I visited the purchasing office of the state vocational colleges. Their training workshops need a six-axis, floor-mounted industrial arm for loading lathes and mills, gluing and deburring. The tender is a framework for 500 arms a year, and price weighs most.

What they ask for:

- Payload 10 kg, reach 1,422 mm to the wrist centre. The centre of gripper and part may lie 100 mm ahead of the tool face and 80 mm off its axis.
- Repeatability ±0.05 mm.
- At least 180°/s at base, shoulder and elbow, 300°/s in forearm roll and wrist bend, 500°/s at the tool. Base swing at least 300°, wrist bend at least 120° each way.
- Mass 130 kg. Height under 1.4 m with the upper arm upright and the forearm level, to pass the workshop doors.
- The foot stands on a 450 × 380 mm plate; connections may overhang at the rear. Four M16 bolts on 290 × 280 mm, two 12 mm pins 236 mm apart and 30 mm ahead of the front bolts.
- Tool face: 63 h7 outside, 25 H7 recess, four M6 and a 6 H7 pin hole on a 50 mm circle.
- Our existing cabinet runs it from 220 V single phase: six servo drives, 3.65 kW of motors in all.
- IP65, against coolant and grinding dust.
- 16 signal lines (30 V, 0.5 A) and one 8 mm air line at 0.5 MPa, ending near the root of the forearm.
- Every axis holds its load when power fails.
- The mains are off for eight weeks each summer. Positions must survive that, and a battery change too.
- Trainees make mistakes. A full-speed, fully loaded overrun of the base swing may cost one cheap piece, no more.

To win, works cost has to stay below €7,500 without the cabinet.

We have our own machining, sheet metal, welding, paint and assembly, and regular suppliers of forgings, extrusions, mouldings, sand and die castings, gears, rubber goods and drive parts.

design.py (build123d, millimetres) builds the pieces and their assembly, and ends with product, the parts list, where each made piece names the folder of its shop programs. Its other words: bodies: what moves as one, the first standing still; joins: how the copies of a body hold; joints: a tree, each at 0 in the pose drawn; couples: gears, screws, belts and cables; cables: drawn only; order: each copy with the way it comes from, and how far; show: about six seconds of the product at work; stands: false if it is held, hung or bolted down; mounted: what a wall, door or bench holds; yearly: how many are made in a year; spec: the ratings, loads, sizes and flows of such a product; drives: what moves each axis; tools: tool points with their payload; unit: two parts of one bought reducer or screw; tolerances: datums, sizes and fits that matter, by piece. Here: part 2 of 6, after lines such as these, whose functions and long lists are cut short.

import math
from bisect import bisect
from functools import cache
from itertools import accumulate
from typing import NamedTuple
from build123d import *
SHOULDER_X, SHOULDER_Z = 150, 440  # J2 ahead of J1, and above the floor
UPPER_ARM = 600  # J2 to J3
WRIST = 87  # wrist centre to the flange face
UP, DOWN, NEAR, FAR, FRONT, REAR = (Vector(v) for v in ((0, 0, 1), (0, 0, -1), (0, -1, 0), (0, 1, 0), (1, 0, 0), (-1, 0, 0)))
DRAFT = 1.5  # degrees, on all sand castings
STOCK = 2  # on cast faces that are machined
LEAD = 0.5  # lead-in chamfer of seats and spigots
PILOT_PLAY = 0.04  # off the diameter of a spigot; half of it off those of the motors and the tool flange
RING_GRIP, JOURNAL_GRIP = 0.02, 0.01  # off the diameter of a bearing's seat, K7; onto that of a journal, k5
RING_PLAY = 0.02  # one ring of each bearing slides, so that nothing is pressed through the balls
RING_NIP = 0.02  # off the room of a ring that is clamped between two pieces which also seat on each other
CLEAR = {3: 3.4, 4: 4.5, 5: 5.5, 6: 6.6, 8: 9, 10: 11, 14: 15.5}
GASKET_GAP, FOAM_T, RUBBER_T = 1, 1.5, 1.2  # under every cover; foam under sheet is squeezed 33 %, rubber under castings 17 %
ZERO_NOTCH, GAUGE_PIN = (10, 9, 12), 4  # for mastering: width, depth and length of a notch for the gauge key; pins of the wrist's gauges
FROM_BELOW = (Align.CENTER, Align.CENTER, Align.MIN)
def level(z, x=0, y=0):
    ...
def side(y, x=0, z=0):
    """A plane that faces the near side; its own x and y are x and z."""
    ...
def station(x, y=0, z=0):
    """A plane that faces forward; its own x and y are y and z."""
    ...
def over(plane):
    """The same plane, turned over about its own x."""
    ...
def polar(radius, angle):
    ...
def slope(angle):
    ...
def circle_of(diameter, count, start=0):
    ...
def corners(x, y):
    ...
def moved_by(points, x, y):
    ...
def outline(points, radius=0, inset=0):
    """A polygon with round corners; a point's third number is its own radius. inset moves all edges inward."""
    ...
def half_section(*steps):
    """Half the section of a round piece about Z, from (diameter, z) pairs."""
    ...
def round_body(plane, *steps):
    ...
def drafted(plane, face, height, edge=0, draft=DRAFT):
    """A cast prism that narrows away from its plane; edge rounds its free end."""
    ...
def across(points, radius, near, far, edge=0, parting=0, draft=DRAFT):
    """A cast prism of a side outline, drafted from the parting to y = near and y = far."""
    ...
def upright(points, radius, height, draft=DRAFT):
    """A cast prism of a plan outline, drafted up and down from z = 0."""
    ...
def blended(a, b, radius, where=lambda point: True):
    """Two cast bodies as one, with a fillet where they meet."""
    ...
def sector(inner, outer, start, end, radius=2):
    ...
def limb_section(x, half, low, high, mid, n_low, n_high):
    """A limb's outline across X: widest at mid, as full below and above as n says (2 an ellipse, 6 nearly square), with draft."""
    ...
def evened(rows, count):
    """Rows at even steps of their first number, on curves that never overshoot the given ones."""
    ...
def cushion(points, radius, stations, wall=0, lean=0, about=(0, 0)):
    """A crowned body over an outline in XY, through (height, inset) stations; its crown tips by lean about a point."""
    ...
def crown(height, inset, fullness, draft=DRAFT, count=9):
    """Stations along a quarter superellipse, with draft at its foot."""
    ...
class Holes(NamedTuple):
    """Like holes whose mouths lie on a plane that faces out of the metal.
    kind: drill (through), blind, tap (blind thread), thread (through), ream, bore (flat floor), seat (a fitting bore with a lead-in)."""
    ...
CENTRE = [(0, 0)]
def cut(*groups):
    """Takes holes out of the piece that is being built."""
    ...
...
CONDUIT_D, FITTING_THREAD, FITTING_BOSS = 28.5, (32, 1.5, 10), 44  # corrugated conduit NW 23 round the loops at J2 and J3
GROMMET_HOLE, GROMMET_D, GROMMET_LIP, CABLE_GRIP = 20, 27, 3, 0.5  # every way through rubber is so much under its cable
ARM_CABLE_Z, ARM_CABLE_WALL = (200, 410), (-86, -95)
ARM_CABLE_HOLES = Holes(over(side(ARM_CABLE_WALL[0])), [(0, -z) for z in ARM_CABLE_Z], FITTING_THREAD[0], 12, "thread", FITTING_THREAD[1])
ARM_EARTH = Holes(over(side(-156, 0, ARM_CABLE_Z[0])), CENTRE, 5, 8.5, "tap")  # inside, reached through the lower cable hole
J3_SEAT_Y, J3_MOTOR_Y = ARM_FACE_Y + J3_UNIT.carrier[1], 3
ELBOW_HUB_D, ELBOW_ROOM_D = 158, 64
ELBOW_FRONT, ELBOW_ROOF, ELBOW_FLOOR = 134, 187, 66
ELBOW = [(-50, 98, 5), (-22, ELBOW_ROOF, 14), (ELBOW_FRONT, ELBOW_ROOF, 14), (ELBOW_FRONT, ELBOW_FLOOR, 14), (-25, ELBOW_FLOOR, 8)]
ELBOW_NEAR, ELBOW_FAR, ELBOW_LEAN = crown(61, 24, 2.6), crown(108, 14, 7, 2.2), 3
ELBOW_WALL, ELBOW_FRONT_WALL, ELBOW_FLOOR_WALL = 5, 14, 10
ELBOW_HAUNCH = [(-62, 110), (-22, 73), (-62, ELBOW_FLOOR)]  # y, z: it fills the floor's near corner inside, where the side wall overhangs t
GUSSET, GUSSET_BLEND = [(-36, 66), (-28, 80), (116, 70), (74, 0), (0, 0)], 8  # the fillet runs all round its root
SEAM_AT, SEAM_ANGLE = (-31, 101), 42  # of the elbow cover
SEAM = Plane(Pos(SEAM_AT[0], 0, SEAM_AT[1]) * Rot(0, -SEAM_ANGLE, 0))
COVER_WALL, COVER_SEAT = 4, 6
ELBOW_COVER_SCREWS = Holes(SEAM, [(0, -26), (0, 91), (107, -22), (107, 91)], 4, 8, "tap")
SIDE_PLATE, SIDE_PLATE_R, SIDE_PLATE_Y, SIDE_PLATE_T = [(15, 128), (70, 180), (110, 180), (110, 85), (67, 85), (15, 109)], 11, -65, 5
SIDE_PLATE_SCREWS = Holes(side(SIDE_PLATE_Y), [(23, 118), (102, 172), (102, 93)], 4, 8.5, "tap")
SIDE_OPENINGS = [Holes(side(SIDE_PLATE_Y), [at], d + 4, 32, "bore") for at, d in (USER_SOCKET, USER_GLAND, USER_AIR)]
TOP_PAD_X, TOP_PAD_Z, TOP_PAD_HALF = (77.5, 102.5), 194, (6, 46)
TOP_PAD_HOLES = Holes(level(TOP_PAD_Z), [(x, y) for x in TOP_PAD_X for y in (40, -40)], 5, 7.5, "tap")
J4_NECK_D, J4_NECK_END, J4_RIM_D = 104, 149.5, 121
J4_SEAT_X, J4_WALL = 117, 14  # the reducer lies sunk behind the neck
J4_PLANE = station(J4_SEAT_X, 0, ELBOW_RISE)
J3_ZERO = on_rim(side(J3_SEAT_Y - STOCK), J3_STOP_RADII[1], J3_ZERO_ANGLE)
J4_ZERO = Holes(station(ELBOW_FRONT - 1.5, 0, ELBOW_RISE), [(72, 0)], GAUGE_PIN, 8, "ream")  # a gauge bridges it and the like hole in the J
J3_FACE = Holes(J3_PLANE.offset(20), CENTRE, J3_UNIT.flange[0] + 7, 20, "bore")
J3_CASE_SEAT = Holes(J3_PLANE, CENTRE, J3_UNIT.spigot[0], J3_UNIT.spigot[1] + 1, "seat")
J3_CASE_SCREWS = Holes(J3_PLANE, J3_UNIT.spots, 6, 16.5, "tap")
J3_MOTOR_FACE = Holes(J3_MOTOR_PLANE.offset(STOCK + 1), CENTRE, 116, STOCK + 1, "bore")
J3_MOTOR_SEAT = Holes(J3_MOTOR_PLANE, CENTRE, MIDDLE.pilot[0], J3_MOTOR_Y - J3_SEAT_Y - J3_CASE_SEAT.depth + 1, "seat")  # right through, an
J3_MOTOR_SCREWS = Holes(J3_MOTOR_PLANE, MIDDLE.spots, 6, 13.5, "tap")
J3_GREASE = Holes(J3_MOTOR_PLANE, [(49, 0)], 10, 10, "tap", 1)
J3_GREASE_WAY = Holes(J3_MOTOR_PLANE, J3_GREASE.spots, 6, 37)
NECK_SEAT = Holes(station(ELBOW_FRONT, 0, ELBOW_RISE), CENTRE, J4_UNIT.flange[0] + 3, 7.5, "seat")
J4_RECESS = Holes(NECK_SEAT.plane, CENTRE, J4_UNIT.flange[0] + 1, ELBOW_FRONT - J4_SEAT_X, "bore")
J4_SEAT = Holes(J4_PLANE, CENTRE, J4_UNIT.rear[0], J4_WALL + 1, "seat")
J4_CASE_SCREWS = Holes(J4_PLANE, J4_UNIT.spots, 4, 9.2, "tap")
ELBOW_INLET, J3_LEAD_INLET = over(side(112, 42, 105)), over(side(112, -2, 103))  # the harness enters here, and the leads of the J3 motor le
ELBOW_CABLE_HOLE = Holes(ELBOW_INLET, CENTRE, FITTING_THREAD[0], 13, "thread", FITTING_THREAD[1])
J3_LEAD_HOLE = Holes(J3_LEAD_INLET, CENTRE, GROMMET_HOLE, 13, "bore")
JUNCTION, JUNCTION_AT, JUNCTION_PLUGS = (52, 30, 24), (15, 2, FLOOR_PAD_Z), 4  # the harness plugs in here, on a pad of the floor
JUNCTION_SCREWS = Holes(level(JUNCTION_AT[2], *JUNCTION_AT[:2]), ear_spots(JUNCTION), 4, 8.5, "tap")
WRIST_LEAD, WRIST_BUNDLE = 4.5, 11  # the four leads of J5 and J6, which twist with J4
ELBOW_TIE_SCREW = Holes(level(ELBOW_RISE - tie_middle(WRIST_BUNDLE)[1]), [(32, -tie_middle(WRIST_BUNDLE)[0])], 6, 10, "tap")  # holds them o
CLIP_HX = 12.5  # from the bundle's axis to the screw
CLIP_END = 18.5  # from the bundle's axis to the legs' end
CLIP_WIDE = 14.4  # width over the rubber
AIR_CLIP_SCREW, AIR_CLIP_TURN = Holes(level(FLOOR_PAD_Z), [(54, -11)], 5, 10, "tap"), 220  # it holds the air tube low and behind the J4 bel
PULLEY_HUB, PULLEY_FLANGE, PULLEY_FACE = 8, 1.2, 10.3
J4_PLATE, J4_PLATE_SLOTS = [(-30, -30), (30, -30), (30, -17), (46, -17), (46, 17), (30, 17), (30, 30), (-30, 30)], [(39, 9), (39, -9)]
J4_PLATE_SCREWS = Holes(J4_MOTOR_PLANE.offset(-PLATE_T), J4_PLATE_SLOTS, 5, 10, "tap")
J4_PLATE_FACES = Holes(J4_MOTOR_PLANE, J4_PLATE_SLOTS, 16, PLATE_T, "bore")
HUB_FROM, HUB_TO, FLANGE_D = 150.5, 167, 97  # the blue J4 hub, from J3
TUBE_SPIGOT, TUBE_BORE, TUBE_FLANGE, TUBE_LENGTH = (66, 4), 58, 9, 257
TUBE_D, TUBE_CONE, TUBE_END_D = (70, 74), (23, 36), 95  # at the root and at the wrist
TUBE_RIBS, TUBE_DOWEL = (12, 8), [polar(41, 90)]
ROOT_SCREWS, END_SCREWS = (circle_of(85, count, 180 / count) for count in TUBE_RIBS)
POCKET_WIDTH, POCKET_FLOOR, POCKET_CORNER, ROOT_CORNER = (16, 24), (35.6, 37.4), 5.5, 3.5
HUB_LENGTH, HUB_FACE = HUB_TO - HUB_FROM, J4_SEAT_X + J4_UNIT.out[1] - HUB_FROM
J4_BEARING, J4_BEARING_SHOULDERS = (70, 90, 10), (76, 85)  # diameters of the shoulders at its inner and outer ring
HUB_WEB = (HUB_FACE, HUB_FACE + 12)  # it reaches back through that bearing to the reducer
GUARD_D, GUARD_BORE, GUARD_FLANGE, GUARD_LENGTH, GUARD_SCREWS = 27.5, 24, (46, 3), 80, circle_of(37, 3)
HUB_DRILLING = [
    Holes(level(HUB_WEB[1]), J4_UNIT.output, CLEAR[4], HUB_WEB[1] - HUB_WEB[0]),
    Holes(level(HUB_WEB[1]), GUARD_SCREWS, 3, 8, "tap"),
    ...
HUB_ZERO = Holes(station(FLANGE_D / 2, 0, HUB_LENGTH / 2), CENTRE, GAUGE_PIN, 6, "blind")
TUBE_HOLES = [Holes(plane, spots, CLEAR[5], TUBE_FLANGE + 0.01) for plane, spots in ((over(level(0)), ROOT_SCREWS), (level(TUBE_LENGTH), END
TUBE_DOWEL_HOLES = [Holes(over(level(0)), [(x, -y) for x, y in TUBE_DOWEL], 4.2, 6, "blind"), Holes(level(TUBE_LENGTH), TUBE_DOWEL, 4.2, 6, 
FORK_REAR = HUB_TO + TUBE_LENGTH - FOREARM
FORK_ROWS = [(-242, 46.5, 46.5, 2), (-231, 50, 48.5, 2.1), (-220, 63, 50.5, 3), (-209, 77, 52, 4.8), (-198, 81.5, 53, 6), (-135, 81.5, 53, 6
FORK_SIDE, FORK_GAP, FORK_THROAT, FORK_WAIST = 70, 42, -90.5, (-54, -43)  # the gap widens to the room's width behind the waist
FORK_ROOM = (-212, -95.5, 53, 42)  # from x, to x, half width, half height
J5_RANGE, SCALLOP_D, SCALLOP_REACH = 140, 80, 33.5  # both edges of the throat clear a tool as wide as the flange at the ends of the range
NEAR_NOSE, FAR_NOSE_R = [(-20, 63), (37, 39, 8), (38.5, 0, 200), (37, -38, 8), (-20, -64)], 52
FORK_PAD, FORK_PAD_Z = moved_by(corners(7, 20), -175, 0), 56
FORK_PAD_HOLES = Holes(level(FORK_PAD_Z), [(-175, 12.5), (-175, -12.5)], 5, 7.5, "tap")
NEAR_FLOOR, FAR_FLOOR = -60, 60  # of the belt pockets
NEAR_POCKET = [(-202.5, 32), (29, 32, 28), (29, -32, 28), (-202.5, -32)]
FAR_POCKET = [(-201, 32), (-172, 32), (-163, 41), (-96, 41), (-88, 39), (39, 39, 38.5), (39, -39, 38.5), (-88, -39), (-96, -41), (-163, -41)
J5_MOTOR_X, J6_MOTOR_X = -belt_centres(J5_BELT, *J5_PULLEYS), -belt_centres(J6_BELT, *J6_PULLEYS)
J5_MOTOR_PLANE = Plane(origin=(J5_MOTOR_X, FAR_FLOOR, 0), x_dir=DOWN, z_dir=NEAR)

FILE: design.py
J6_MOTOR_PLANE = Plane(origin=(J6_MOTOR_X, NEAR_FLOOR, 0), x_dir=DOWN, z_dir=FAR)
J5_WINDOW, J6_WINDOW = moved_by(corners(31.7, 31), J5_MOTOR_X, 0), moved_by(corners(22, 21), J6_MOTOR_X, 0)  # with room for the slots' travel
J5_HATCH, J6_HATCH = moved_by(corners(22, 24), J5_MOTOR_X, 7.5), moved_by(corners(17, 24), J6_MOTOR_X - 2, 7.5)  # for the fingers at each motor's plug, in the cheek opposite
WINDOW_DEPTH = 12
J5_PLATE, J5_PLATE_SLOTS = corners(40.5, 30), corners(35.5, 17)
J6_PLATE, J6_PLATE_SLOTS = corners(31.5, 20), corners(26.5, 9)
J5_PLATE_SCREWS = Holes(over(J5_MOTOR_PLANE), J5_PLATE_SLOTS, 4, FAR_FLOOR - FORK_ROOM[2] + 1, "thread")
J6_PLATE_SCREWS = Holes(over(J6_MOTOR_PLANE), J6_PLATE_SLOTS, 4, 1 - NEAR_FLOOR - FORK_ROOM[2], "thread")
PULLEY_Y = FAR_FLOOR + SMALL.shoulder + PULLEY_HUB  # inner flanges of the four wrist pulleys
J5_PLANE = side(FAR_FLOOR)
J5_SEAT = Holes(over(J5_PLANE), CENTRE, J5_UNIT.front[0], FAR_FLOOR - FORK_GAP + 1, "seat")
J5_CASE_SCREWS = Holes(over(J5_PLANE), J5_UNIT.spots, 3, 8, "tap")
SUPPORT_BEARING, SHAFT_BEARING, TRUNNION_SEAL = (35, 55, 10), (10, 22, 6), (40, 55, 7)  # 6907 and 6900; the seal lies outside the first
SUPPORT_SEAT = Holes(side(NEAR_FLOOR), CENTRE, SUPPORT_BEARING[1] - RING_GRIP, 1 - NEAR_FLOOR - FORK_GAP, "seat")
FORK_SEAT = Holes(over(station(FORK_REAR)), CENTRE, TUBE_SPIGOT[0], TUBE_SPIGOT[1] + 1, "seat")
FORK_SCREWS = Holes(FORK_SEAT.plane, END_SCREWS, 5, 12.5, "tap")
LEAD_CLAMP_T, LEAD_LANES = 12, [(WRIST_LEAD, polar(17, angle)) for angle in (140, 110, 5, 35)]  # the wrist's leads are gripped behind the tube's spigot
LEAD_CLAMP_SEAT = Holes(FORK_SEAT.plane, CENTRE, TUBE_BORE + 3, TUBE_SPIGOT[1] + LEAD_CLAMP_T, "bore")
FORK_ZERO = Holes(over(level(-FORK_ROWS[-1][2], 0, (FORK_GAP + FAR_FLOOR) / 2)), CENTRE, GAUGE_PIN, 7, "blind")  # a gauge bridges it and the like hole under the wrist body
FORK_DOWEL = Holes(FORK_SEAT.plane, [(x, -y) for x, y in TUBE_DOWEL], 4, 7, "ream")
NEAR_COVER = [(-210.5, 0, 75), (-201, 45, 8), (-86, 48.5, 400), (28, 43, 8), (35.5, 0, 55), (20, -44, 8), (-86, -48.5, 400), (-201, -45, 8)]
FAR_COVER = [(-210.5, 0, 75), (-201, 45, 8), (-86, 48.5, 400), (49, 46, 45), (49, -46, 45), (-86, -48.5, 400), (-201, -45, 8)]
NEAR_COVER_SPOTS = [(-196, 39), (-196, -39), (-86, 44), (-86, -44), (20.5, 35.5), (13, -37)]
FAR_COVER_SPOTS = [(-197.5, 39), (-197.5, -39), (-86, 44), (-86, -44), (18, 40), (18, -40)]
NEAR_COVER_SCREWS = Holes(side(-FORK_SIDE), NEAR_COVER_SPOTS, 4, 8.5, "tap")
FAR_COVER_SCREWS = Holes(over(side(FORK_SIDE)), FAR_COVER_SPOTS, 4, 8.5, "tap")
NEAR_COVER_HEIGHT, FAR_COVER_HEIGHT, WRIST_COVER_WALL, WRIST_COVER_SEAT = 21, 27, 3.5, 9
COVER_PANEL = [(-197, -27), (-197, 27), (-50, 27), (-50, -22)]  # the raised field, which fades out forward

# wrist body and J6 but for the reducer's flange
J6_SEAT_X, BARREL_D, BODY_NEAR_Y, BODY_WALL_Y, BODY_BORE = 38, 70, -31, 25, 37
J6_PLANE = station(J6_SEAT_X)
J5_OUT_Y = FAR_FLOOR - J5_UNIT.out[1]
TRUNNION_FLANGE, TRUNNION_SCREWS, TRUNNION_PILOT, TRUNNION_END = (54, 6), circle_of(47, 6), 6, 33  # its own z points to the near side
BODY_OUT_SEAT = Holes(over(side(J5_OUT_Y + 3)), CENTRE, J5_UNIT.out[0] + 1, 3, "bore")
BODY_PILOT = Holes(side(BODY_WALL_Y), CENTRE, J5_SPIGOT[0], J5_OUT_Y - BODY_WALL_Y, "ream")  # in line with the trunnion's seat
BODY_DOWEL = Holes(over(side(J5_OUT_Y)), J5_DOWEL, OUTPUT_PIN[0], OUTPUT_PIN_SEAT, "ream")
BODY_ZERO = Holes(over(level(-J6_UNIT.flange[0] / 2, J6_SEAT_X - 8)), CENTRE, GAUGE_PIN, 6, "blind")  # a second gauge bridges it and the tool flange's pin hole
BODY_OUT_FACE = Holes(over(side(J5_OUT_Y + 11)), CENTRE, J5_UNIT.out[0] + 8, 8, "bore")
BODY_OUT_HOLES = Holes(over(side(J5_OUT_Y)), J5_UNIT.output, CLEAR[5], J5_OUT_Y - BODY_WALL_Y)
BODY_NEAR_FACE = Holes(side(BODY_NEAR_Y - 10), CENTRE, TRUNNION_FLANGE[0] + 2, 10, "bore")
BODY_NEAR_SEAT = Holes(side(BODY_NEAR_Y), CENTRE, BODY_BORE, BODY_WALL_Y - BODY_NEAR_Y, "seat")
BODY_NEAR_SCREWS = Holes(side(BODY_NEAR_Y), TRUNNION_SCREWS, 3, 7, "tap")
J6_SEAT = Holes(J6_PLANE, CENTRE, J6_UNIT.rear[0], 1 - J6_UNIT.rear[1], "seat")
J6_CASE_SCREWS = Holes(J6_PLANE, J6_UNIT.spots, 4, 9.2, "tap")
MITRE_MODULE, MITRE_TEETH, MITRE_FACE, MITRE_BACK, MITRE_HUB, MITRE_BORE = 1, 24, 5.5, 23, 18, 8
MITRE_SHIM, END_SHIM = (8, 14, 0.5), (10, 16, 0.2)  # DIN 988, picked on the bench to set each mitre gear within 0.05, and the cross shaft's end float
CROSS_SHAFT = (10, 84.5)  # from and to, along the near side of J5
TOOL_D, TOOL_RECESS, TOOL_PCD, TOOL_SPIGOT = 63, (25, 6), 50, (20, 3)
TOOL_T = WRIST - J6_SEAT_X - J6_UNIT.out[1]
TOOL_SINK = 5
TOOL_DOWEL = [polar(18, 0)]
TOOL_DRILLING = [
    Holes(level(TOOL_T), circle_of(TOOL_PCD, 4, 45), 6, 9, "tap"),
    Holes(level(TOOL_T), [polar(TOOL_PCD / 2, 0)], 6, 9, "ream"),
    Holes(level(TOOL_T), J6_UNIT.output, 7.5, TOOL_SINK, "bore"),
    Holes(level(TOOL_T - TOOL_SINK), J6_UNIT.output, CLEAR[4], TOOL_T - TOOL_SINK),
]
TOOL_DOWEL_HOLE = Holes(over(level(0)), TOOL_DOWEL, OUTPUT_PIN[0], OUTPUT_PIN_SEAT, "ream")

# Polyurethane buffers of the hard stops of J1 to J3, which meet 1 to 2.7 degrees past the controller's range: size, thickness.
BUFFERS, BUFFER_STUD = {1: (22, 3), 2: (22, 8), 3: (16, 8)}, (4, 4.5)


def buffer_hole(centre, radii, y, angle, way, parting=0):
    """The thread for a buffer in the drafted end face of a stop block; way is 1 if that face looks anticlockwise."""
    face = side(parting, *centre).location * Rot(0, 0, angle) * Pos(sum(radii) / 2, 0) * Rot(-way * (90 - DRAFT), 0, 0)
    return Holes(Plane(face * Pos(0, -way * (parting - y))), CENTRE, BUFFER_STUD[0], 6.5, "tap")


J1_BUFFERS = [Holes(post_flank(way), CENTRE, BUFFER_STUD[0], 6.5, "tap") for way in (-1, 1)]
J2_BUFFERS = [buffer_hole((SHOULDER_X, SHOULDER_Z), J2_STOP_RADII, -68, angle, way) for angle, way in ((J2_STOPS[0][0], -1), (J2_STOPS[1][1], 1))]
J3_BUFFERS = [buffer_hole((0, 0), J3_STOP_RADII, -73.5, angle, way) for angle, way in ((J3_STOPS[0][1], 1), (J3_STOPS[1][0], -1))]


# ================================================================ castings
# Each has an outer body with its machining stock, and a core with its prints.
def bell(wall=0):
    rows = evened([(z, a - wall, b - wall) for z, a, b in BELL], 19)
    return Solid.make_loft([Wire([Edge.make_ellipse(a, b, level(z), start_angle=180, end_angle=540)]) for z, a, b in rows])


def box_section(x, wall=0):
    bottom, top = BOX_HALF
    return station(x) * outline([(-bottom, BASE_PARTING, 0), (bottom, BASE_PARTING, 0), (top, BOX_TOP, 0), (-top, BOX_TOP, 0)], inset=wall)


def connector_box(rear, wall=0):
    with BuildPart() as box:
        extrude(box_section(rear, wall), amount=-40 - rear, dir=FRONT)
        slope = [(BOX_REAR - 20, BOX_TOP - BOX_DROP * 1.27), (BOX_KNEE, BOX_TOP, 200), (0, BOX_TOP - 0.5), (0, -20), (BOX_REAR - 20, -20)]
        extrude(side(0) * outline(slope, inset=wall + 0.3), amount=130, both=True, mode=Mode.INTERSECT)
        fillet([e for e in box.edges() if e.center().Z > 150 and abs(e.center().Y) > 80], 7)
    return box.part


def post_section(z):
    rear = POST_REAR[0] + (POST_REAR[1] - POST_REAR[0]) * (z - POST_ROOT) / (POST_TOP - POST_ROOT)
    (ahead, aside), edge = (POST_SPREAD, 8) if z == POST_ROOT else ((0, 0), 5 if z == POST_FOOT else 1)
    front = POST_FRONT + (POST_TOP - z) * slope(DRAFT) + ahead
    half = lambda x: post_half(x, min(z, POST_SHOULDER)) + aside - (POST_HALF - POST_RIDGE) * (z > POST_SHOULDER)
    flank = [(front, half(front), 1), (POST_KNEE, half(POST_KNEE), 3), (rear, half(POST_KNEE) + (POST_KNEE - rear) * slope(POST_FLARE), edge)]
    return level(z) * outline([*flank, *[(x, -y, r) for x, y, r in flank[::-1]]])


@cache
def base_outer():
    with BuildPart() as base:
        foot = outline(corners(FOOT_LENGTH / 2, FOOT_WIDTH / 2), FOOT_CORNER)
        body = blended(bell(), connector_box(BOX_REAR - STOCK - 5), BASE_BLEND, lambda p: p.Z > FOOT_HEIGHT)
        add(blended(body, drafted(level(BASE_PARTING), foot, FOOT_HEIGHT - BASE_PARTING, 3), 3.5, lambda p: p.Z > FOOT_HEIGHT - 0.01))
        add(drafted(over(level(BASE_PARTING)), foot, BASE_PARTING + STOCK))
        for half_x, half_y in ((PAD_X, FOOT_WIDTH), (FOOT_LENGTH, PAD_Y)):  # relief between the pads
            add(drafted(level(-STOCK), outline(corners(half_x + 2, half_y + 2)), RELIEF + STOCK, draft=18), mode=Mode.SUBTRACT)
        loft([post_section(z) for z in (POST_ROOT, POST_FOOT, POST_SHOULDER, POST_TOP)], ruled=True)
        wide, deep, low, high = DRAIN_BOSS
        add(drafted(level(low, DRAIN_PORT.spots[0][0], DRAIN_Y + 0.3 - deep), outline(corners(wide, deep), 3), high - low, 2))
    return base.part


@cache
def base_prints():
    rear = drafted(level(BASE_PARTING), outline([(BOX_REAR - 40, -126), (BOX_REAR - STOCK, -126), (BOX_REAR - STOCK, 126), (BOX_REAR - 40, 126)]), BOX_TOP - 4, draft=1.1)
    floor = round_body(Plane.XY, (0, -30), (FLOOR_OPENING - 2, -30), (FLOOR_OPENING, BASE_PARTING), (0, BASE_PARTING))
    top = round_body(Plane.XY, (0, 165), (SLEEVE_PILOT - 6, 165), (SLEEVE_PILOT - 9, 220), (0, 220))
    return [rear, floor, top]


@cache
def base_core():
    half, low, high = BOX_OPENING
    with BuildPart() as core:
        add(bell(BASE_WALL + 0.5))
        add(connector_box(BOX_REAR + 14, BASE_WALL))
        with Locations((0, 0, FOOT_HEIGHT + 3)):
            Box(700, 400, BASE_CEILING - STOCK - FOOT_HEIGHT - 3, align=FROM_BELOW, mode=Mode.INTERSECT)
        extrude(station(BOX_REAR - 10) * outline([(-half, low), (half, low), (half, high), (-half, high)], 12), amount=30)
        with BuildSketch(level(BASE_PARTING)):
            Circle(FLOOR_OPENING / 2)
        extrude(amount=20)
        with Locations(*EARTH_HOLE.places(-15)):  # metal behind the earth thread
            Cone(7, 10, 10, align=FROM_BELOW, mode=Mode.SUBTRACT)
        with Locations(*[place * Pos(0, 8) for place in BASE_BLOCK_SCREWS.places()]):  # posts of the socket block
            Box(16, 45, 15, align=(Align.CENTER, Align.MAX, Align.MAX), mode=Mode.SUBTRACT)
        add(base_prints())
    return core.part


def make_base():
    with BuildPart() as base:
        add(base_outer())
        add(base_core(), mode=Mode.SUBTRACT)
        split(bisect_by=Plane.XY)
        split(bisect_by=station(BOX_REAR))
        with Locations((0, 0, BASE_TOP)):
            Cylinder(BASE_TOP_D / 2, POST_TOP - BASE_TOP, align=FROM_BELOW, mode=Mode.SUBTRACT)
        cut(FLOOR_RECESS, CEILING_FACE, CARRIER_SEAT, ANCHOR_FACES)
        add(o_ring_groove(SLEEVE_SCREWS.plane, SLEEVE_RING), mode=Mode.SUBTRACT)
        cut(SLEEVE_SEAT, ANCHOR_HOLES, LOCATING_HOLES, JACK_HOLES, FLOOR_SCREWS, CARRIER_HOLES, CARRIER_DOWEL, SLEEVE_SCREWS, PANEL_SCREWS, EARTH_HOLE, EARTH_SCREW, BASE_TIE_SCREW)
        cut(BASE_BLOCK_SCREWS, DRAIN_PORT, DRAIN_PLUG, J1_ZERO_HOLE, *J1_BUFFERS)
        cut(DRAIN_WAY)
    return base.part


def cast_hub(plane, diameter, near, far, edge=3, near_edge=0):
    """A round hub about a side plane that lies on the parting, drafted both ways."""
    shrink = 2 * math.tan(math.radians(DRAFT))
    profile = [(0, -far, 0), ((diameter - shrink * far) / 2, -far, edge), (diameter / 2, 0, 0), ((diameter - shrink * near) / 2, near, near_edge or edge), (0, near, 0)]
    return plane * Solid.revolve(Plane.XZ * outline(profile), 360, Axis.Z)


@cache
def turret_outer():
    with BuildPart() as turret:
        revolve(Plane.XZ * outline([(0, J1_SEAT - STOCK - 6), (RING_D / 2, J1_SEAT - STOCK), (RING_D / 2, RING_TOP, 6), (DECK_D / 2, DECK_Z - 1, 4), (38, DECK_Z + 3, 4), (31, 336, 3), (0, 339)]), Axis.Z)
        web = across(WEB, 4, -WEB_HALF, WEB_HALF, draft=2).cut(across(WINDOW, 5, -WEB_HALF - 1, WEB_HALF + 1, draft=-3))
        rim = across(RIM, 3.5, *RIM_Y, edge=2).cut(Rot(0, 0, 120) * Solid.revolve(Plane.XZ * outline(RIM_FOOT), 120, Axis.Z))
        add(blended(web, rim, 6, lambda p: abs(p.Y + WEB_HALF) < 0.01))
        add(blended(web, cast_hub(side(0, SHOULDER_X, SHOULDER_Z), SHOULDER_D, STOCK - J2_SEAT_Y, J2_MOTOR_Y + STOCK), 5, lambda p: abs(abs(p.Y) - WEB_HALF) < 0.01))
        for y in (BUTTRESS_Y, -BUTTRESS_Y - 37):
            loft([side(at) * outline(points, 5) for at, points in zip((0, y), BUTTRESS)])
        for rows, radius in ((MOTOR_PAD, 5), (PINION_CASE, 14)):
            loft([side(y, J1_MOTOR_AT[0]) * outline([(-half, low), (half, low), (half, high), (-half, high)], radius) for y, half, low, high in rows], ruled=True)
        add(round_body(Plane.XY, (0, DECK_Z), (NECK_D, DECK_Z), (NECK_D, NECK_TOP), (0, NECK_TOP + 1)))
        add(across(RIM_CORNER, 2, J2_SEAT_Y - 1, 0))
        add(across(LIFTING_BOSS, 3, -14, 14, 2))
        add(across(STOP_LUG, 2, -STOP_LUG_HALF, STOP_LUG_HALF))
        add(across(POINTER, 1.5, -POINTER_HALF, POINTER_HALF))
        for start, end in J2_STOPS:
            add(across(moved_by(sector(*J2_STOP_RADII, start, end, 3), SHOULDER_X, SHOULDER_Z), 0, J2_STOP_Y, 0))
        add(across(moved_by(sector(J2_STOP_RADII[0] - 4, J2_STOP_RADII[1], J2_ZERO_ANGLE - ZERO_BOSS_HALF, J2_ZERO_ANGLE + ZERO_BOSS_HALF, 3), SHOULDER_X, SHOULDER_Z), 0, J2_ZERO.origin.Y, 0))
    return turret.part


@cache
def turret_prints():
    gear_room = round_body(Plane.XY, (0, J1_SEAT - 42), (GEAR_ROOM_D, J1_SEAT - 34), (GEAR_ROOM_D, J1_SEAT + 5), (0, J1_SEAT + 5))
    shoulder = round_body(side(0, SHOULDER_X, SHOULDER_Z), (0, -50), (BIG.pilot[0] - 9, -50), (BIG.pilot[0] - 6, -4), (SHOULDER_ROOM_D, -4), (SHOULDER_ROOM_D + 1, 20), (152, 26), (154, 42), (151, 70), (0, 70))
    return [gear_room, shoulder]


@cache
def turret_cores():
    gear_room = Solid.revolve(Plane.XZ * outline([(0, J1_SEAT), (GEAR_ROOM_D / 2, J1_SEAT), (GEAR_ROOM_D / 2, GEAR_ROOM_TOP, 4), (0, GEAR_ROOM_TOP)]), 360, Axis.Z)
    return [gear_room.fuse(turret_prints()[0]), turret_prints()[1]]


def make_turret():
    with BuildPart() as turret:
        add(turret_outer())
        add(turret_cores(), mode=Mode.SUBTRACT)
        split(bisect_by=level(J1_SEAT))
        with Locations((J1_MOTOR_AT[0], MOTOR_PAD_EDGE, J1_MOTOR_Z)):  # face of the J1 motor
            Box(140, 150, 8, align=(Align.CENTER, Align.MIN, Align.MIN), mode=Mode.SUBTRACT)
        extrude(level(J1_SEAT) * outline(STOP_GROOVE_PLAN, POCKET_CORNER), amount=STOP_GROOVE, mode=Mode.SUBTRACT)
        add([zero_notch(plane) for plane in (J1_ZERO, J2_ZERO)], mode=Mode.SUBTRACT)
        cut(J2_FACE, J2_MOTOR_FACE, PINION_ROOM, J2_GREASE_WAY, LIFTING_FACE)
        cut(*TURRET_BORES, J1_MOTOR_SEAT, J2_CASE_SEAT, J2_MOTOR_SEAT)
        cut(J1_CASE_SCREWS, STOP_SCREWS, J2_GREASE, J1_MOTOR_SCREWS, J2_CASE_SCREWS, J2_MOTOR_SCREWS, BRACKET_SCREWS, CONDUIT_BRACKET_SCREWS, LIFTING_HOLE, J1_GREASE, *J2_BUFFERS)
    return turret.part


ALONG_ARM = Plane(origin=(0, 0, 0), x_dir=UP, z_dir=NEAR)


def arm_section(z, half, face, fullness, wall=0):
    return ALONG_ARM * limb_section(z, half - wall, wall - ARM_BACK_Y, -face - wall, max(wall - ARM_WALL, 0) - ARM_PARTING, 4.5, fullness)

def arm_room():
    rows = [r for r in evened(ARM_ROWS, 121) if ARM_ROOM[0][0] <= r[0] <= ARM_ROOM[-1][0]]
    return Solid.make_loft([arm_section(*row, wall) for row, (_, wall) in zip(evened(rows, 22), evened(ARM_ROOM, 22))])


def arm_end(row, way):
    """The arm's last section, swept half round its joint."""
    half = Face(arm_section(*row)) & Solid.make_box(100, 200, 2, level(row[0] - 1, 0, -200))
    return Solid.revolve(half.face(), 180, Axis((0, 0, row[0]), way))


def recess(radius, angle, tongue):
    """The drop-shaped opening of a hub."""
    way = 1 if angle > 0 else -1
    left, right = polar(radius, 180 - angle), polar(radius, angle)
    tangents = [polar(1, 180 - angle - 90 * way), polar(1, angle - 90 * way)]
    return Wire([Edge.make_three_point_arc(right, (0, -way * radius), left), Edge.make_spline([left, *tongue, right], tangents)])


@cache
def arm_outer():
    with BuildPart() as arm:
        add(Solid.make_loft([arm_section(*row) for row in evened(ARM_ROWS, 41)]))
        add([arm_end(ARM_ROWS[0], FAR), arm_end(ARM_ROWS[-1], NEAR)])
        for z, diameter in HUB_FLANGES:
            add(cast_hub(side(ARM_PARTING, 0, z), diameter, ARM_PARTING - HUB_FLANGE_Y, ARM_RIM_Y + STOCK - ARM_PARTING, 1.5, 6))
        for z, face in ARM_PADS:
            pad = outline(corners(ARM_PAD_SIZE[0] / 2 + 1, ARM_PAD_SIZE[1] / 2 + 1), ARM_PAD_SIZE[1] / 2)
            add(drafted(side(face + 14, 0, z), pad, 14, 1.5, 4))
        for z in ARM_CABLE_Z:
            add(round_body(side(0, 0, z), (0, -ARM_CABLE_WALL[0]), (FITTING_BOSS, -ARM_CABLE_WALL[0]), (FITTING_BOSS + 6, 5 - ARM_CABLE_WALL[0]), (0, 5 - ARM_CABLE_WALL[0])))
        add(across(sector(*J2_STOP_RADII, *J2_LUG, 3), 0, 0, J2_LUG_Y, parting=ARM_BACK_Y - 4))
        add(across(moved_by(sector(*J3_STOP_RADII, *J3_LUG, 3), 0, UPPER_ARM), 0, 0, J3_LUG_Y, parting=ARM_BACK_Y - 5))
    return arm.part


@cache
def arm_prints():
    prints = []
    for z, shape in ((0, LOWER_RECESS), (UPPER_ARM, UPPER_RECESS)):
        floor = recess(*shape)
        prints.append(Solid.make_loft([side(ARM_FLOOR_Y, 0, z) * floor, side(ARM_FLOOR_Y - 82, 0, z) * floor.scale(1 - 1.6 / shape[0], about=(0, 0, 0))], ruled=True))
    return prints


@cache
def arm_core():
    with BuildPart() as core:
        add(arm_room())
        add(arm_prints())
        for z, start, end, angles in ARM_RIBS:
            for angle in angles:
                rib = on_rim(side(ARM_FLOOR_Y - ARM_RIB[1], 0, z), (start + end) / 2, angle) * outline(corners((end - start) / 2, ARM_RIB[0] / 2), 2)
                extrude(rib, amount=ARM_BACK_Y - ARM_FLOOR_Y + ARM_RIB[1], dir=FAR, mode=Mode.SUBTRACT)
        for arc in ARM_RING_ARCS:
            extrude(side(ARM_FLOOR_Y) * outline(sector(LOWER_RECESS[0] + 1, LOWER_RECESS[0] + 1 + ARM_RING[0], *arc)), amount=ARM_RING[1], dir=NEAR, mode=Mode.SUBTRACT)
        for z, unit, _ in HUBS:  # a low boss over each reducer's input
            add(round_body(side(ARM_FLOOR_Y, 0, z), (0, -1), (0.44 * unit.carrier[0], -1), (0.39 * unit.carrier[0], 3), (0, 3)), mode=Mode.SUBTRACT)
        for holes in HUB_BRACKET_SCREWS:
            with Locations(*holes.places(-6)):
                Cone(7, 6, 6 + STOCK, align=FROM_BELOW, mode=Mode.SUBTRACT)
        with Locations(side(ARM_PAD_HOLES.plane.origin.Y + 17, 0, ARM_PADS[1][0])):  # metal behind the pad's threads
            Box(40, 16, 12, align=FROM_BELOW, mode=Mode.SUBTRACT)
        with Locations(*ARM_EARTH.places(-14)):
            Cone(8, 6, 14, align=FROM_BELOW, mode=Mode.SUBTRACT)
    return core.part


def make_upper_arm():
    with BuildPart() as arm:
        add(arm_outer())
        add(arm_core(), mode=Mode.SUBTRACT)
        cut(*HUB_FACES)
        cut(*HUB_SEATS, *HUB_SPOT_FACES, *HUB_BRACKET_FACES, ARM_CABLE_HOLES)
        cut(*HUB_GREASE_FACES, *HUB_HOLES, *HUB_BRACKET_SCREWS, ARM_PAD_HOLES)
        cut(*HUB_GREASE, *HUB_DOWELS, ARM_FIXTURE, ARM_EARTH)
        add([zero_notch(plane) for plane in ARM_ZEROS], mode=Mode.SUBTRACT)
    return arm.part


def elbow_shell(wall=0, front=0, floor=0):
    """Housing and cover as one body; front draws its front wall in, and floor its floor."""
    near = [(x - front * (x == ELBOW_FRONT), z + floor * (z == ELBOW_FLOOR), r) for x, z, r in ELBOW]
    far = [(x, -z, r) for x, z, r in near]
    halves = [side(0) * cushion(near, 0, ELBOW_NEAR, wall, -ELBOW_LEAN, (0, 110)), over(side(0)) * cushion(far, 0, ELBOW_FAR, wall, ELBOW_LEAN / 2, (0, -110))]
    return halves[0].fuse(halves[1])


@cache
def elbow_outer():
    with BuildPart() as elbow:
        box = blended(elbow_shell(), drafted(side(-20), outline(SIDE_PLATE, SIDE_PLATE_R, -4), STOCK - SIDE_PLATE_Y - 20), 3)
        add(blended(box, across(GUSSET, 4, -38, J3_MOTOR_Y + STOCK, 2), GUSSET_BLEND))
        add(round_body(NECK_SEAT.plane, (0, -28), (J4_RIM_D - 9, -28), (J4_RIM_D, -14), (J4_RIM_D, -3), (J4_RIM_D - 4, STOCK), (0, STOCK + 4)))
        add(cast_hub(side(0), ELBOW_HUB_D, STOCK - J3_SEAT_Y, J3_MOTOR_Y + STOCK, 2))
        for plane, diameter in ((ELBOW_INLET, FITTING_BOSS), (J3_LEAD_INLET, GROMMET_D + 1)):
            add(round_body(plane, (0, -9), (diameter + 6, -9), (diameter, 0), (0, 0)))
        add(across(sector(J3_STOP_RADII[0] - 5, J3_STOP_RADII[1], J3_ZERO_ANGLE - ZERO_BOSS_HALF, J3_ZERO_ANGLE + ZERO_BOSS_HALF, 3), 0, J3_ZERO.origin.Y, 0))
        for x in TOP_PAD_X:
            add(across(moved_by(corners(TOP_PAD_HALF[0] + 1, 7), x, TOP_PAD_Z - 6.2), 2, -TOP_PAD_HALF[1], TOP_PAD_HALF[1], draft=1.1))
        for start, end in J3_STOPS:
            add(across(sector(*J3_STOP_RADII, start, end, 3), 0, J3_STOP_Y, 0))
    return elbow.part


@cache
def elbow_prints():
    along, out = polar(1, SEAM_ANGLE), polar(1, SEAM_ANGLE + 90)
    lid = [(SEAM_AT[0] + s * along[0] + n * out[0], SEAM_AT[1] + s * along[1] + n * out[1]) for s, n in ((-24, STOCK), (138, STOCK), (138, 66), (-24, 66))]
    nose = round_body(J4_PLANE, (0, -J4_WALL - 6), (J4_SEAT.d - 6, -J4_WALL - 6), (J4_SEAT.d - 6, 2), (J4_RECESS.d - 6, 4), (J4_RECESS.d - 6, 42), (0, 47))
    hub = round_body(side(0), (0, -25), (ELBOW_ROOM_D - 2, -25), (ELBOW_ROOM_D, 0), (ELBOW_ROOM_D + 1, 28), (114, 35), (115, 47), (113, 68), (0, 68))
    return [across(lid, 0, -70, 116, draft=1.1), nose, hub]


@cache
def elbow_cores():
    lid, nose, hub = elbow_prints()
    with BuildPart() as core:
        add(elbow_shell(ELBOW_WALL, ELBOW_FRONT_WALL - ELBOW_WALL, ELBOW_FLOOR_WALL - ELBOW_WALL))
        extrude(station(ELBOW_FRONT) * outline(ELBOW_HAUNCH), amount=ELBOW_FRONT - ELBOW[0][0], dir=REAR, mode=Mode.SUBTRACT)
        with Locations(*ELBOW_COVER_SCREWS.places(-15)):
            Cylinder(7, 25, align=FROM_BELOW, mode=Mode.SUBTRACT)
        for x, y in ELBOW_COVER_SCREWS.spots:  # webs that tie those bosses to the wall
            with Locations(SEAM.location * Pos(x + math.copysign(9, x - 50), y, -12)):
                Box(18, 10, 22, align=FROM_BELOW, mode=Mode.SUBTRACT)
        with Locations(*J4_PLATE_SCREWS.places(STOCK)):
            Cylinder(6.5, 20, align=(Align.CENTER, Align.CENTER, Align.MAX), mode=Mode.SUBTRACT)
        with Locations(J4_PLATE_SCREWS.plane.location * Pos(J4_PLATE_SLOTS[0][0] + 8, 0, -10)):
            Box(16, 28, 16, mode=Mode.SUBTRACT)
        with Locations((sum(TOP_PAD_X) / 2, 0, ELBOW_ROOF)):  # metal under the accessory threads
            Box(38, 96, 18, mode=Mode.SUBTRACT)
        with Locations(JUNCTION_AT):  # pad of the harness plug
            Box(JUNCTION[0] + 2 * BLOCK_EAR[0] + 4, BLOCK_EAR[1] + 6, 12, align=(Align.CENTER, Align.CENTER, Align.MAX), mode=Mode.SUBTRACT)
        with Locations(*ELBOW_TIE_SCREW.places()):  # post of the cable tie
            Cylinder(6, 46, align=(Align.CENTER, Align.CENTER, Align.MAX), mode=Mode.SUBTRACT)
        with Locations(*AIR_CLIP_SCREW.places()):  # pad of the air tube's clip
            with Locations(Rot(0, 0, AIR_CLIP_TURN) * Pos(-CLIP_HX / 2, 0)):
                Box(CLIP_END + 7, CLIP_WIDE, 12, align=(Align.CENTER, Align.CENTER, Align.MAX), mode=Mode.SUBTRACT)
        add(round_body(J4_PLANE, (0, -J4_WALL), (J4_RIM_D - 1, -J4_WALL), (J4_RIM_D - 1, 14), (0, 14)), mode=Mode.SUBTRACT)  # wall behind the J4 reducer
        add([lid, nose])
    return [core.part, hub]


def make_elbow_housing():
    with BuildPart() as elbow:
        add(elbow_outer())
        add(elbow_cores(), mode=Mode.SUBTRACT)
        split(bisect_by=SEAM, keep=Keep.BOTTOM)
        split(bisect_by=NECK_SEAT.plane, keep=Keep.BOTTOM)
        extrude(side(SIDE_PLATE_Y) * outline(SIDE_PLATE, SIDE_PLATE_R, -3.5), amount=STOCK + 1, mode=Mode.SUBTRACT)
        cut(J3_FACE, J3_MOTOR_FACE, J4_RECESS, J4_PLATE_FACES, *SIDE_OPENINGS, ELBOW_CABLE_HOLE, J3_LEAD_HOLE, J3_GREASE_WAY)
        cut(J3_CASE_SEAT, J3_MOTOR_SEAT, J4_SEAT, NECK_SEAT)
        add(zero_notch(J3_ZERO), mode=Mode.SUBTRACT)
        cut(J3_CASE_SCREWS, J3_MOTOR_SCREWS, J4_CASE_SCREWS, J4_PLATE_SCREWS, SIDE_PLATE_SCREWS, ELBOW_COVER_SCREWS, TOP_PAD_HOLES, JUNCTION_SCREWS, ELBOW_TIE_SCREW, AIR_CLIP_SCREW, J4_ZERO, J3_GREASE, *J3_BUFFERS)
    return elbow.part


ELBOW_COVER_SINKS = Holes(level(45), ELBOW_COVER_SCREWS.spots, 8, 45 - COVER_SEAT, "bore")
ELBOW_COVER_HOLES = Holes(level(COVER_SEAT), ELBOW_COVER_SCREWS.spots, CLEAR[4], COVER_SEAT)


def elbow_cover_outer():
    return (SEAM.location.inverse() * elbow_shell()).split(level(-STOCK))


def elbow_cover_room():
    room = (SEAM.location.inverse() * elbow_shell(COVER_WALL + 0.5)).split(level(-STOCK - 0.5))
    return room.cut(*[round_body(level(-STOCK - 1, x, y), (0, 0), (19, 0), (26, 50), (0, 50)) for x, y in ELBOW_COVER_SCREWS.spots])


def make_elbow_cover():
    with BuildPart() as cover:
        add(elbow_cover_outer())
        add(elbow_cover_room(), mode=Mode.SUBTRACT)
        split(bisect_by=level(GASKET_GAP))
        cut(ELBOW_COVER_SINKS, ELBOW_COVER_HOLES)
    return cover.part


def tube_profile(stock):
    (root, end), (root_cone, end_cone), (spigot, lip) = TUBE_D, TUBE_CONE, TUBE_SPIGOT
    ends = [(0, -lip - 2 * stock - 1), (FLANGE_D, -lip - stock)], [(TUBE_END_D, TUBE_LENGTH + lip + stock), (0, TUBE_LENGTH + lip + 2 * stock + 1)]
    return [*ends[0], (FLANGE_D, TUBE_FLANGE), (root, TUBE_FLANGE + root_cone), (end, TUBE_LENGTH - TUBE_FLANGE - end_cone), (TUBE_END_D, TUBE_LENGTH - TUBE_FLANGE), *ends[1]]


def tube_pocket(end):
    """A screw pocket between two ribs, in a plane whose y runs along the tube."""
    seat, way = ((TUBE_FLANGE, 1), (TUBE_LENGTH - TUBE_FLANGE, -1))[end]
    half, out = POCKET_WIDTH[end] / 2, seat + way * (TUBE_CONE[end] + 8)
    return outline([(-half, seat), (half, seat), (half, out), (-half, out)], (ROOT_CORNER, POCKET_CORNER)[end])


def make_forearm_tube():
    spigot, lip = TUBE_SPIGOT[0] - PILOT_PLAY, TUBE_SPIGOT[1]
    with BuildPart() as tube:
        revolve(half_section(*tube_profile(STOCK)), Axis.Z)
        Hole(TUBE_BORE / 2)
        for plane in (over(level(0)), level(TUBE_LENGTH)):
            add(round_body(plane, (120, 0), (spigot, 0), (spigot, lip - LEAD), (spigot - 2 * LEAD, lip), (0, lip), (0, 20), (120, 20)), mode=Mode.SUBTRACT)
        for end, count in enumerate(TUBE_RIBS):
            for k in range(count):
                extrude(Rot(0, 0, 360 * (k + 0.5) / count) * (side(-POCKET_FLOOR[end]) * tube_pocket(end)), amount=15, mode=Mode.SUBTRACT)
        cut(*TUBE_HOLES, *TUBE_DOWEL_HOLES)
    return tube.part


def scallops(wall=0):
    """The room of a tool at both ends of J5's range."""
    scallop = round_body(station(0, 0, SCALLOP_REACH - SCALLOP_D / 2), (0, 70), (SCALLOP_D + 2 * wall, 70), (SCALLOP_D + 2 * wall, 160), (0, 160))
    upper = Rot(0, -J5_RANGE, 0) * scallop
    return [upper, upper.mirror(Plane.XY)]


@cache
def fork_outer():
    with BuildPart() as fork:
        add(Solid.make_loft([limb_section(x, half, -high, high, 0, n, n) for x, half, high, n in evened(FORK_ROWS, 31)]))
        rear, flank = FORK_REAR - STOCK - 1.4, FORK_SIDE + STOCK + 1.4
        add(upright([(rear, -flank), (70, -flank), (70, flank), (rear, flank)], 0, 60), mode=Mode.INTERSECT)
        cheek = [(FORK_THROAT, FORK_ROOM[2]), (FORK_WAIST[0], FORK_ROOM[2]), (FORK_WAIST[1], FORK_GAP), (90, FORK_GAP)]
        add(upright([*cheek, *[(x, -y) for x, y in cheek[::-1]]], 6, 60, -DRAFT), mode=Mode.SUBTRACT)
        add(scallops(), mode=Mode.SUBTRACT)
        extrude(side(0) * outline([*NEAR_NOSE, (80, -64), (80, 63)]), amount=90, mode=Mode.SUBTRACT)
        with BuildSketch(side(90)):
            Rectangle(80, 130, align=(Align.MIN, Align.CENTER))
            Circle(FAR_NOSE_R, mode=Mode.SUBTRACT)
        extrude(amount=90, mode=Mode.SUBTRACT)
        add(drafted(level(FORK_PAD_Z - 7), outline(FORK_PAD, 6), 7, draft=4))
    return fork.part


@cache
def fork_prints():
    neck = round_body(station(0), (0, FORK_REAR - 33), (TUBE_BORE - 2, FORK_REAR - 30), (TUBE_BORE - 2, FORK_ROOM[0] + 10), (0, FORK_ROOM[0] + 10))
    windows = [upright([(x - half, 40 * s), (x + half, 40 * s), (x + half, 93 * s), (x - half, 93 * s)], 0, half) for x, half, s in ((J5_MOTOR_X, 26, 1), (J6_MOTOR_X, 16, -1))]
    return [neck, *windows]


@cache
def fork_core():
    start, end, half, high = FORK_ROOM
    with BuildPart() as core:
        with Locations(((start + end) / 2, 0, 0)):
            Box(end - start, 2 * half, 2 * high)
        fillet(core.edges(), 5)
        add(scallops(FORK_THROAT - end), mode=Mode.SUBTRACT)
        add(fork_prints())
    return core.part


def make_wrist_fork():
    with BuildPart() as fork:
        add(fork_outer())
        add(fork_core(), mode=Mode.SUBTRACT)
        with Locations((FORK_REAR, 0, 0)):
            Box(320, 2 * FORK_SIDE, 130, align=(Align.MIN, Align.CENTER, Align.CENTER), mode=Mode.INTERSECT)
        extrude(side(NEAR_FLOOR) * outline(NEAR_POCKET, POCKET_CORNER), amount=20, mode=Mode.SUBTRACT)
        extrude(side(FAR_FLOOR) * outline(FAR_POCKET, POCKET_CORNER), amount=-20, mode=Mode.SUBTRACT)
        for floor, windows in ((NEAR_FLOOR, (J6_WINDOW, J5_HATCH)), (FAR_FLOOR, (J5_WINDOW, J6_HATCH))):
            extrude([side(floor) * outline(points, POCKET_CORNER) for points in windows], amount=math.copysign(WINDOW_DEPTH, floor), mode=Mode.SUBTRACT)
        cut(FORK_SEAT, J5_SEAT, SUPPORT_SEAT)
        cut(LEAD_CLAMP_SEAT, FORK_SCREWS, FORK_DOWEL, J5_CASE_SCREWS, J5_PLATE_SCREWS, J6_PLATE_SCREWS, NEAR_COVER_SCREWS, FAR_COVER_SCREWS, FORK_PAD_HOLES, FORK_ZERO)
    return fork.part


def wrist_cover_holes(spots, height):
    return Holes(level(height + 1), spots, 8, height + 1 - WRIST_COVER_SEAT, "bore"), Holes(level(WRIST_COVER_SEAT), spots, CLEAR[4], WRIST_COVER_SEAT)


def wrist_cover_crown(height):
    """Its stations as cast, with the stock on the seam."""
    return [(h * (1 + STOCK / height), inset) for h, inset in crown(height, 20, 2.6)]


def wrist_cover_outer(points, height):
    with BuildPart() as cover:
        add(Pos(0, 0, -STOCK) * cushion(points, 0, wrist_cover_crown(height)))
        field = Plane(Pos(COVER_PANEL[2][0], 0, height - 7.2) * Rot(0, 0.7, 0) * Pos(-COVER_PANEL[2][0], 0))
        add(drafted(field, outline(COVER_PANEL, 14, -2), 7, 2, 25))
    return cover.part


def wrist_cover_room(points, spots, height):
    room = Pos(0, 0, -STOCK - 0.2) * cushion(points, 0, wrist_cover_crown(height), WRIST_COVER_WALL)
    return room.cut(*[round_body(level(-STOCK - 1, x, y), (0, 0), (13, 0), (15, height + 4), (0, height + 4)) for x, y in spots])


def wrist_cover(points, spots, height):
    with BuildPart() as cover:
        add(wrist_cover_outer(points, height))
        add(wrist_cover_room(points, spots, height), mode=Mode.SUBTRACT)
        split(bisect_by=Plane.XY)
        cut(*wrist_cover_holes(spots, height))
    return cover.part


def make_j6_belt_cover():
    return wrist_cover(NEAR_COVER, NEAR_COVER_SPOTS, NEAR_COVER_HEIGHT)


def make_j5_belt_cover():
    return wrist_cover(FAR_COVER, FAR_COVER_SPOTS, FAR_COVER_HEIGHT)


@cache
def wrist_body_outer():
    flange = J6_UNIT.flange[0]
    with BuildPart() as body:
        barrel = [(0, -42), (27, -38), (BARREL_D / 2, -30, 5), (BARREL_D / 2, 26, 5), (27, 33), (0, 37)]
        revolve(side(0) * Rot(0, 0, 180) * (Plane.XZ * outline(barrel)), Axis.Y)
        add(round_body(station(0), (0, 4), (BARREL_D - 8, 4), (flange, 23), (flange, J6_SEAT_X + STOCK), (0, J6_SEAT_X + STOCK + 4)))
    return body.part


@cache
def wrist_body_core():
    with BuildPart() as core:
        add(round_body(side(0), (0, STOCK - BODY_WALL_Y), (BODY_BORE - 5, STOCK - BODY_WALL_Y), (BODY_BORE - 5, 56), (0, 58)))
        add(round_body(station(0), (0, 0), (30, 0), (30, 62), (0, 64)))
    return core.part


def make_wrist_body():
    with BuildPart() as body:
        add(wrist_body_outer())
        add(wrist_body_core(), mode=Mode.SUBTRACT)
        split(bisect_by=J6_PLANE, keep=Keep.BOTTOM)
        cut(BODY_OUT_FACE, BODY_NEAR_FACE, J6_SEAT)
        cut(BODY_OUT_SEAT, BODY_NEAR_SEAT)
        cut(BODY_PILOT, BODY_DOWEL, BODY_ZERO, BODY_OUT_HOLES, BODY_NEAR_SCREWS, J6_CASE_SCREWS)
    return body.part


# ================================================================ turned and milled pieces
# Profiles are (diameter, z) pairs: the outside from the rear end forward, the bore likewise.
def ring_section(outside, bore):
    return half_section(*outside, *bore[::-1])


SLEEVE_LENGTH, SLEEVE_NECK = SLEEVE_TOP - BASE_CEILING, CARRIER_Z - BASE_CEILING - 1
SLEEVE_OUTSIDE = [(SLEEVE_FLANGE[0], -SLEEVE_FLANGE[1]), (SLEEVE_FLANGE[0], 0), (SLEEVE_PILOT - PILOT_PLAY, 0), (SLEEVE_PILOT - PILOT_PLAY, SLEEVE_NECK - 2), (SLEEVE_D, SLEEVE_NECK), (SLEEVE_D, SLEEVE_LENGTH - 3), (SLEEVE_D - 2, SLEEVE_LENGTH)]
COLLAR_SEAT = (BUSH_COLLAR[0] + 2 * BUSH_PLAY, BUSH_COLLAR[1] + BUSH_PLAY - SLEEVE_FLANGE[1])
SLEEVE_INSIDE = [(COLLAR_SEAT[0] + 2 * LEAD, -SLEEVE_FLANGE[1]), (COLLAR_SEAT[0], LEAD - SLEEVE_FLANGE[1]), COLLAR_SEAT, (BUSH_D + 2 * LEAD, COLLAR_SEAT[1]), (BUSH_D, COLLAR_SEAT[1] + LEAD),
                 (BUSH_D, BUSH_LENGTH + LEAD - SLEEVE_FLANGE[1]), (SLEEVE_BORE, BUSH_LENGTH + LEAD - SLEEVE_FLANGE[1]),
                 (SLEEVE_BORE, SLEEVE_LENGTH - BUSH_LENGTH), (BUSH_D, SLEEVE_LENGTH - BUSH_LENGTH), (BUSH_D, SLEEVE_LENGTH - LEAD), (BUSH_D + 2 * LEAD, SLEEVE_LENGTH)]
SLEEVE_HOLES = Holes(over(level(-SLEEVE_FLANGE[1])), SLEEVE_SCREWS.spots, CLEAR[5], SLEEVE_FLANGE[1])


def make_j1_cable_sleeve():
    with BuildPart() as sleeve:
        revolve(ring_section(SLEEVE_OUTSIDE, SLEEVE_INSIDE), Axis.Z)
        cut(SLEEVE_HOLES)
    return sleeve.part

BUSH_OUTSIDE = [(BUSH_D - 0.6, 0), (BUSH_D + BUSH_GRIP, LEAD), (BUSH_D + BUSH_GRIP, BUSH_LENGTH - LEAD), (BUSH_D - 0.6, BUSH_LENGTH)]
BUSH_INSIDE = [(BUSH_BORE + BUSH_FLARE[0], 0), (BUSH_BORE, BUSH_FLARE[1]), (BUSH_BORE, BUSH_LENGTH - BUSH_FLARE[1]), (BUSH_BORE + BUSH_FLARE[0], BUSH_LENGTH)]
LOWER_BUSH_OUTSIDE = [(BUSH_NOSE[0] - 2 * LEAD, -BUSH_NOSE[1]), (BUSH_NOSE[0], LEAD - BUSH_NOSE[1]), (BUSH_NOSE[0], 0), (BUSH_COLLAR[0], 0), BUSH_COLLAR, (BUSH_D - BUSH_PLAY, BUSH_COLLAR[1]),
                      (BUSH_D - BUSH_PLAY, BUSH_LENGTH - LEAD), BUSH_OUTSIDE[-1]]
LOWER_BUSH_INSIDE = [(BUSH_BORE + 6, -BUSH_NOSE[1]), (BUSH_BORE + 2, 2 - BUSH_NOSE[1]), (BUSH_BORE, 1), *BUSH_INSIDE[2:]]


def make_sleeve_bush():
    with BuildPart() as bush:
        revolve(ring_section(BUSH_OUTSIDE, BUSH_INSIDE), Axis.Z)
    return bush.part


def make_lower_sleeve_bush():
    with BuildPart() as bush:
        revolve(ring_section(LOWER_BUSH_OUTSIDE, LOWER_BUSH_INSIDE), Axis.Z)
    return bush.part


def involute_gear(teeth):
    """The outline of a spur gear of 20 degrees, with a tooth on +x."""
    pitch = GEAR_MODULE * teeth / 2
    base, root, tip = pitch * math.cos(math.radians(20)), pitch - 1.25 * GEAR_MODULE, pitch + GEAR_MODULE
    unwound = lambda r: math.tan(a := math.acos(min(base / r, 1))) - a
    half = lambda r: math.degrees((math.pi * GEAR_MODULE - 2 * BACKLASH) / (4 * pitch) + unwound(pitch) - unwound(r))
    edges = []
    for k in range(teeth):
        at = 360 * k / teeth
        flanks = [[polar(r, at + way * half(r)) for r in (root, pitch, tip)] for way in (-1, 1)]
        edges += [Edge.make_three_point_arc(*flanks[0]), Edge.make_line(flanks[0][2], flanks[1][2]), Edge.make_three_point_arc(*flanks[1][::-1]), Edge.make_line(flanks[1][0], polar(root, at + 360 / teeth - half(root)))]
    return Face(Wire(edges))


GEAR_TIP, PINION_TIP = (GEAR_MODULE * (teeth + 2) for teeth in (GEAR_TEETH, PINION_TEETH))
GEAR_SHOULDER, GEAR_SINK = GEAR_BEARING_Z - GEAR_Z, 5
GEAR_END, GEAR_JOURNAL = GEAR_SHOULDER + GEAR_BEARING[2], GEAR_BEARING[0] + JOURNAL_GRIP
GEAR_OUTSIDE = [(GEAR_TIP, 0), (GEAR_TIP, GEAR_WIDTH), (54, GEAR_WIDTH), (54, GEAR_SHOULDER), (GEAR_JOURNAL, GEAR_SHOULDER), (GEAR_JOURNAL, GEAR_END - LEAD), (GEAR_JOURNAL - 2 * LEAD, GEAR_END)]
GEAR_INSIDE = [(GEAR_PILOT[0] + 2 * LEAD, 0), (GEAR_PILOT[0], LEAD), (GEAR_PILOT[0], GEAR_PILOT[1] + 1), (GEAR_BORE, GEAR_PILOT[1] + 1), (GEAR_BORE, GEAR_END)]
GEAR_DRILLING = [Holes(level(GEAR_WIDTH), GEAR_SCREWS, 9.5, GEAR_SINK, "bore"), Holes(level(GEAR_WIDTH - GEAR_SINK), GEAR_SCREWS, CLEAR[5], GEAR_WIDTH - GEAR_SINK)]


def make_j1_centre_gear():
    with BuildPart() as gear:
        revolve(ring_section([(GEAR_TIP - 10, 0), (GEAR_TIP - 10, GEAR_WIDTH), *GEAR_OUTSIDE[2:]], GEAR_INSIDE), Axis.Z)
        extrude(involute_gear(GEAR_TEETH).cut(Face(Wire.make_circle(GEAR_TIP / 2 - 8))), amount=GEAR_WIDTH, dir=UP)
        cut(*GEAR_DRILLING)
    return gear.part


PINION_LENGTH, PINION_WIDTH, PINION_HUB = BIG.shaft[1] - BIG.shoulder + 0.5, 21, 34
PINION_Z = J1_MOTOR_Z - BIG.shoulder - PINION_LENGTH
PINION_WASHER = (28, 3)


def keyed_bore(diameter, key, start, end):
    return Solid.make_cylinder(diameter / 2, end - start, level(start)).fuse(Solid.make_box(diameter / 2 + key.way, key.width, end - start, level(start, 0, -key.width / 2)))


@cache
def parallel_key(key):
    with BuildPart() as piece:
        with BuildSketch(Plane.YZ):
            SlotOverall(key.length, key.width, rotation=90)
        extrude(amount=key.width)
    return piece.part


def key_place(diameter, key, start):
    """In its seat on the +x side of a shaft, from start upward."""
    return Pos(diameter / 2 - key.seat, 0, start + key.length / 2)


def make_j1_pinion():
    with BuildPart() as pinion:
        extrude(involute_gear(PINION_TEETH), amount=PINION_WIDTH, dir=UP)
        Cylinder(PINION_HUB / 2, PINION_LENGTH, align=FROM_BELOW)
        add(keyed_bore(BIG.shaft[0], BIG.key, 0, PINION_LENGTH), mode=Mode.SUBTRACT)
    return pinion.part


HUB_JOURNAL, HUB_SHOULDER = J4_BEARING[0] - RING_PLAY, HUB_FACE + J4_BEARING[2] - RING_NIP  # the hub's screws clamp the bearing's inner ring on the reducer's output
HUB_OUTSIDE = [(HUB_JOURNAL - 2 * LEAD, HUB_FACE), (HUB_JOURNAL, HUB_FACE + LEAD), (HUB_JOURNAL, HUB_SHOULDER), (J4_BEARING_SHOULDERS[0], HUB_SHOULDER), (J4_BEARING_SHOULDERS[0], 0),
               (FLANGE_D - 2 * LEAD, 0), (FLANGE_D, LEAD), (FLANGE_D, HUB_LENGTH - LEAD), (FLANGE_D - 2 * LEAD, HUB_LENGTH)]
HUB_INSIDE = [(GUARD_D + 0.5, HUB_WEB[0]), (GUARD_D + 0.5, HUB_WEB[1]), (TUBE_SPIGOT[0], HUB_WEB[1]), (TUBE_SPIGOT[0], HUB_LENGTH - LEAD), (TUBE_SPIGOT[0] + 2 * LEAD, HUB_LENGTH)]


def make_j4_hub():
    with BuildPart() as hub:
        revolve(ring_section(HUB_OUTSIDE, HUB_INSIDE), Axis.Z)
        cut(*HUB_DRILLING, HUB_ZERO)
    return hub.part


# Along the J4 reducer, from its housing's seat. Spacer and sleeve are ground to suit their reducer and bearing, and stay with them as a set: the spacer
# so that it just fills the gap under the outer ring while the inner ring lies on the output, then the sleeve's flange so that its lip nips the outer ring.
J4_SLEEVE_FROM, J4_BEARING_FROM = J4_UNIT.flange[2], J4_UNIT.out[1]
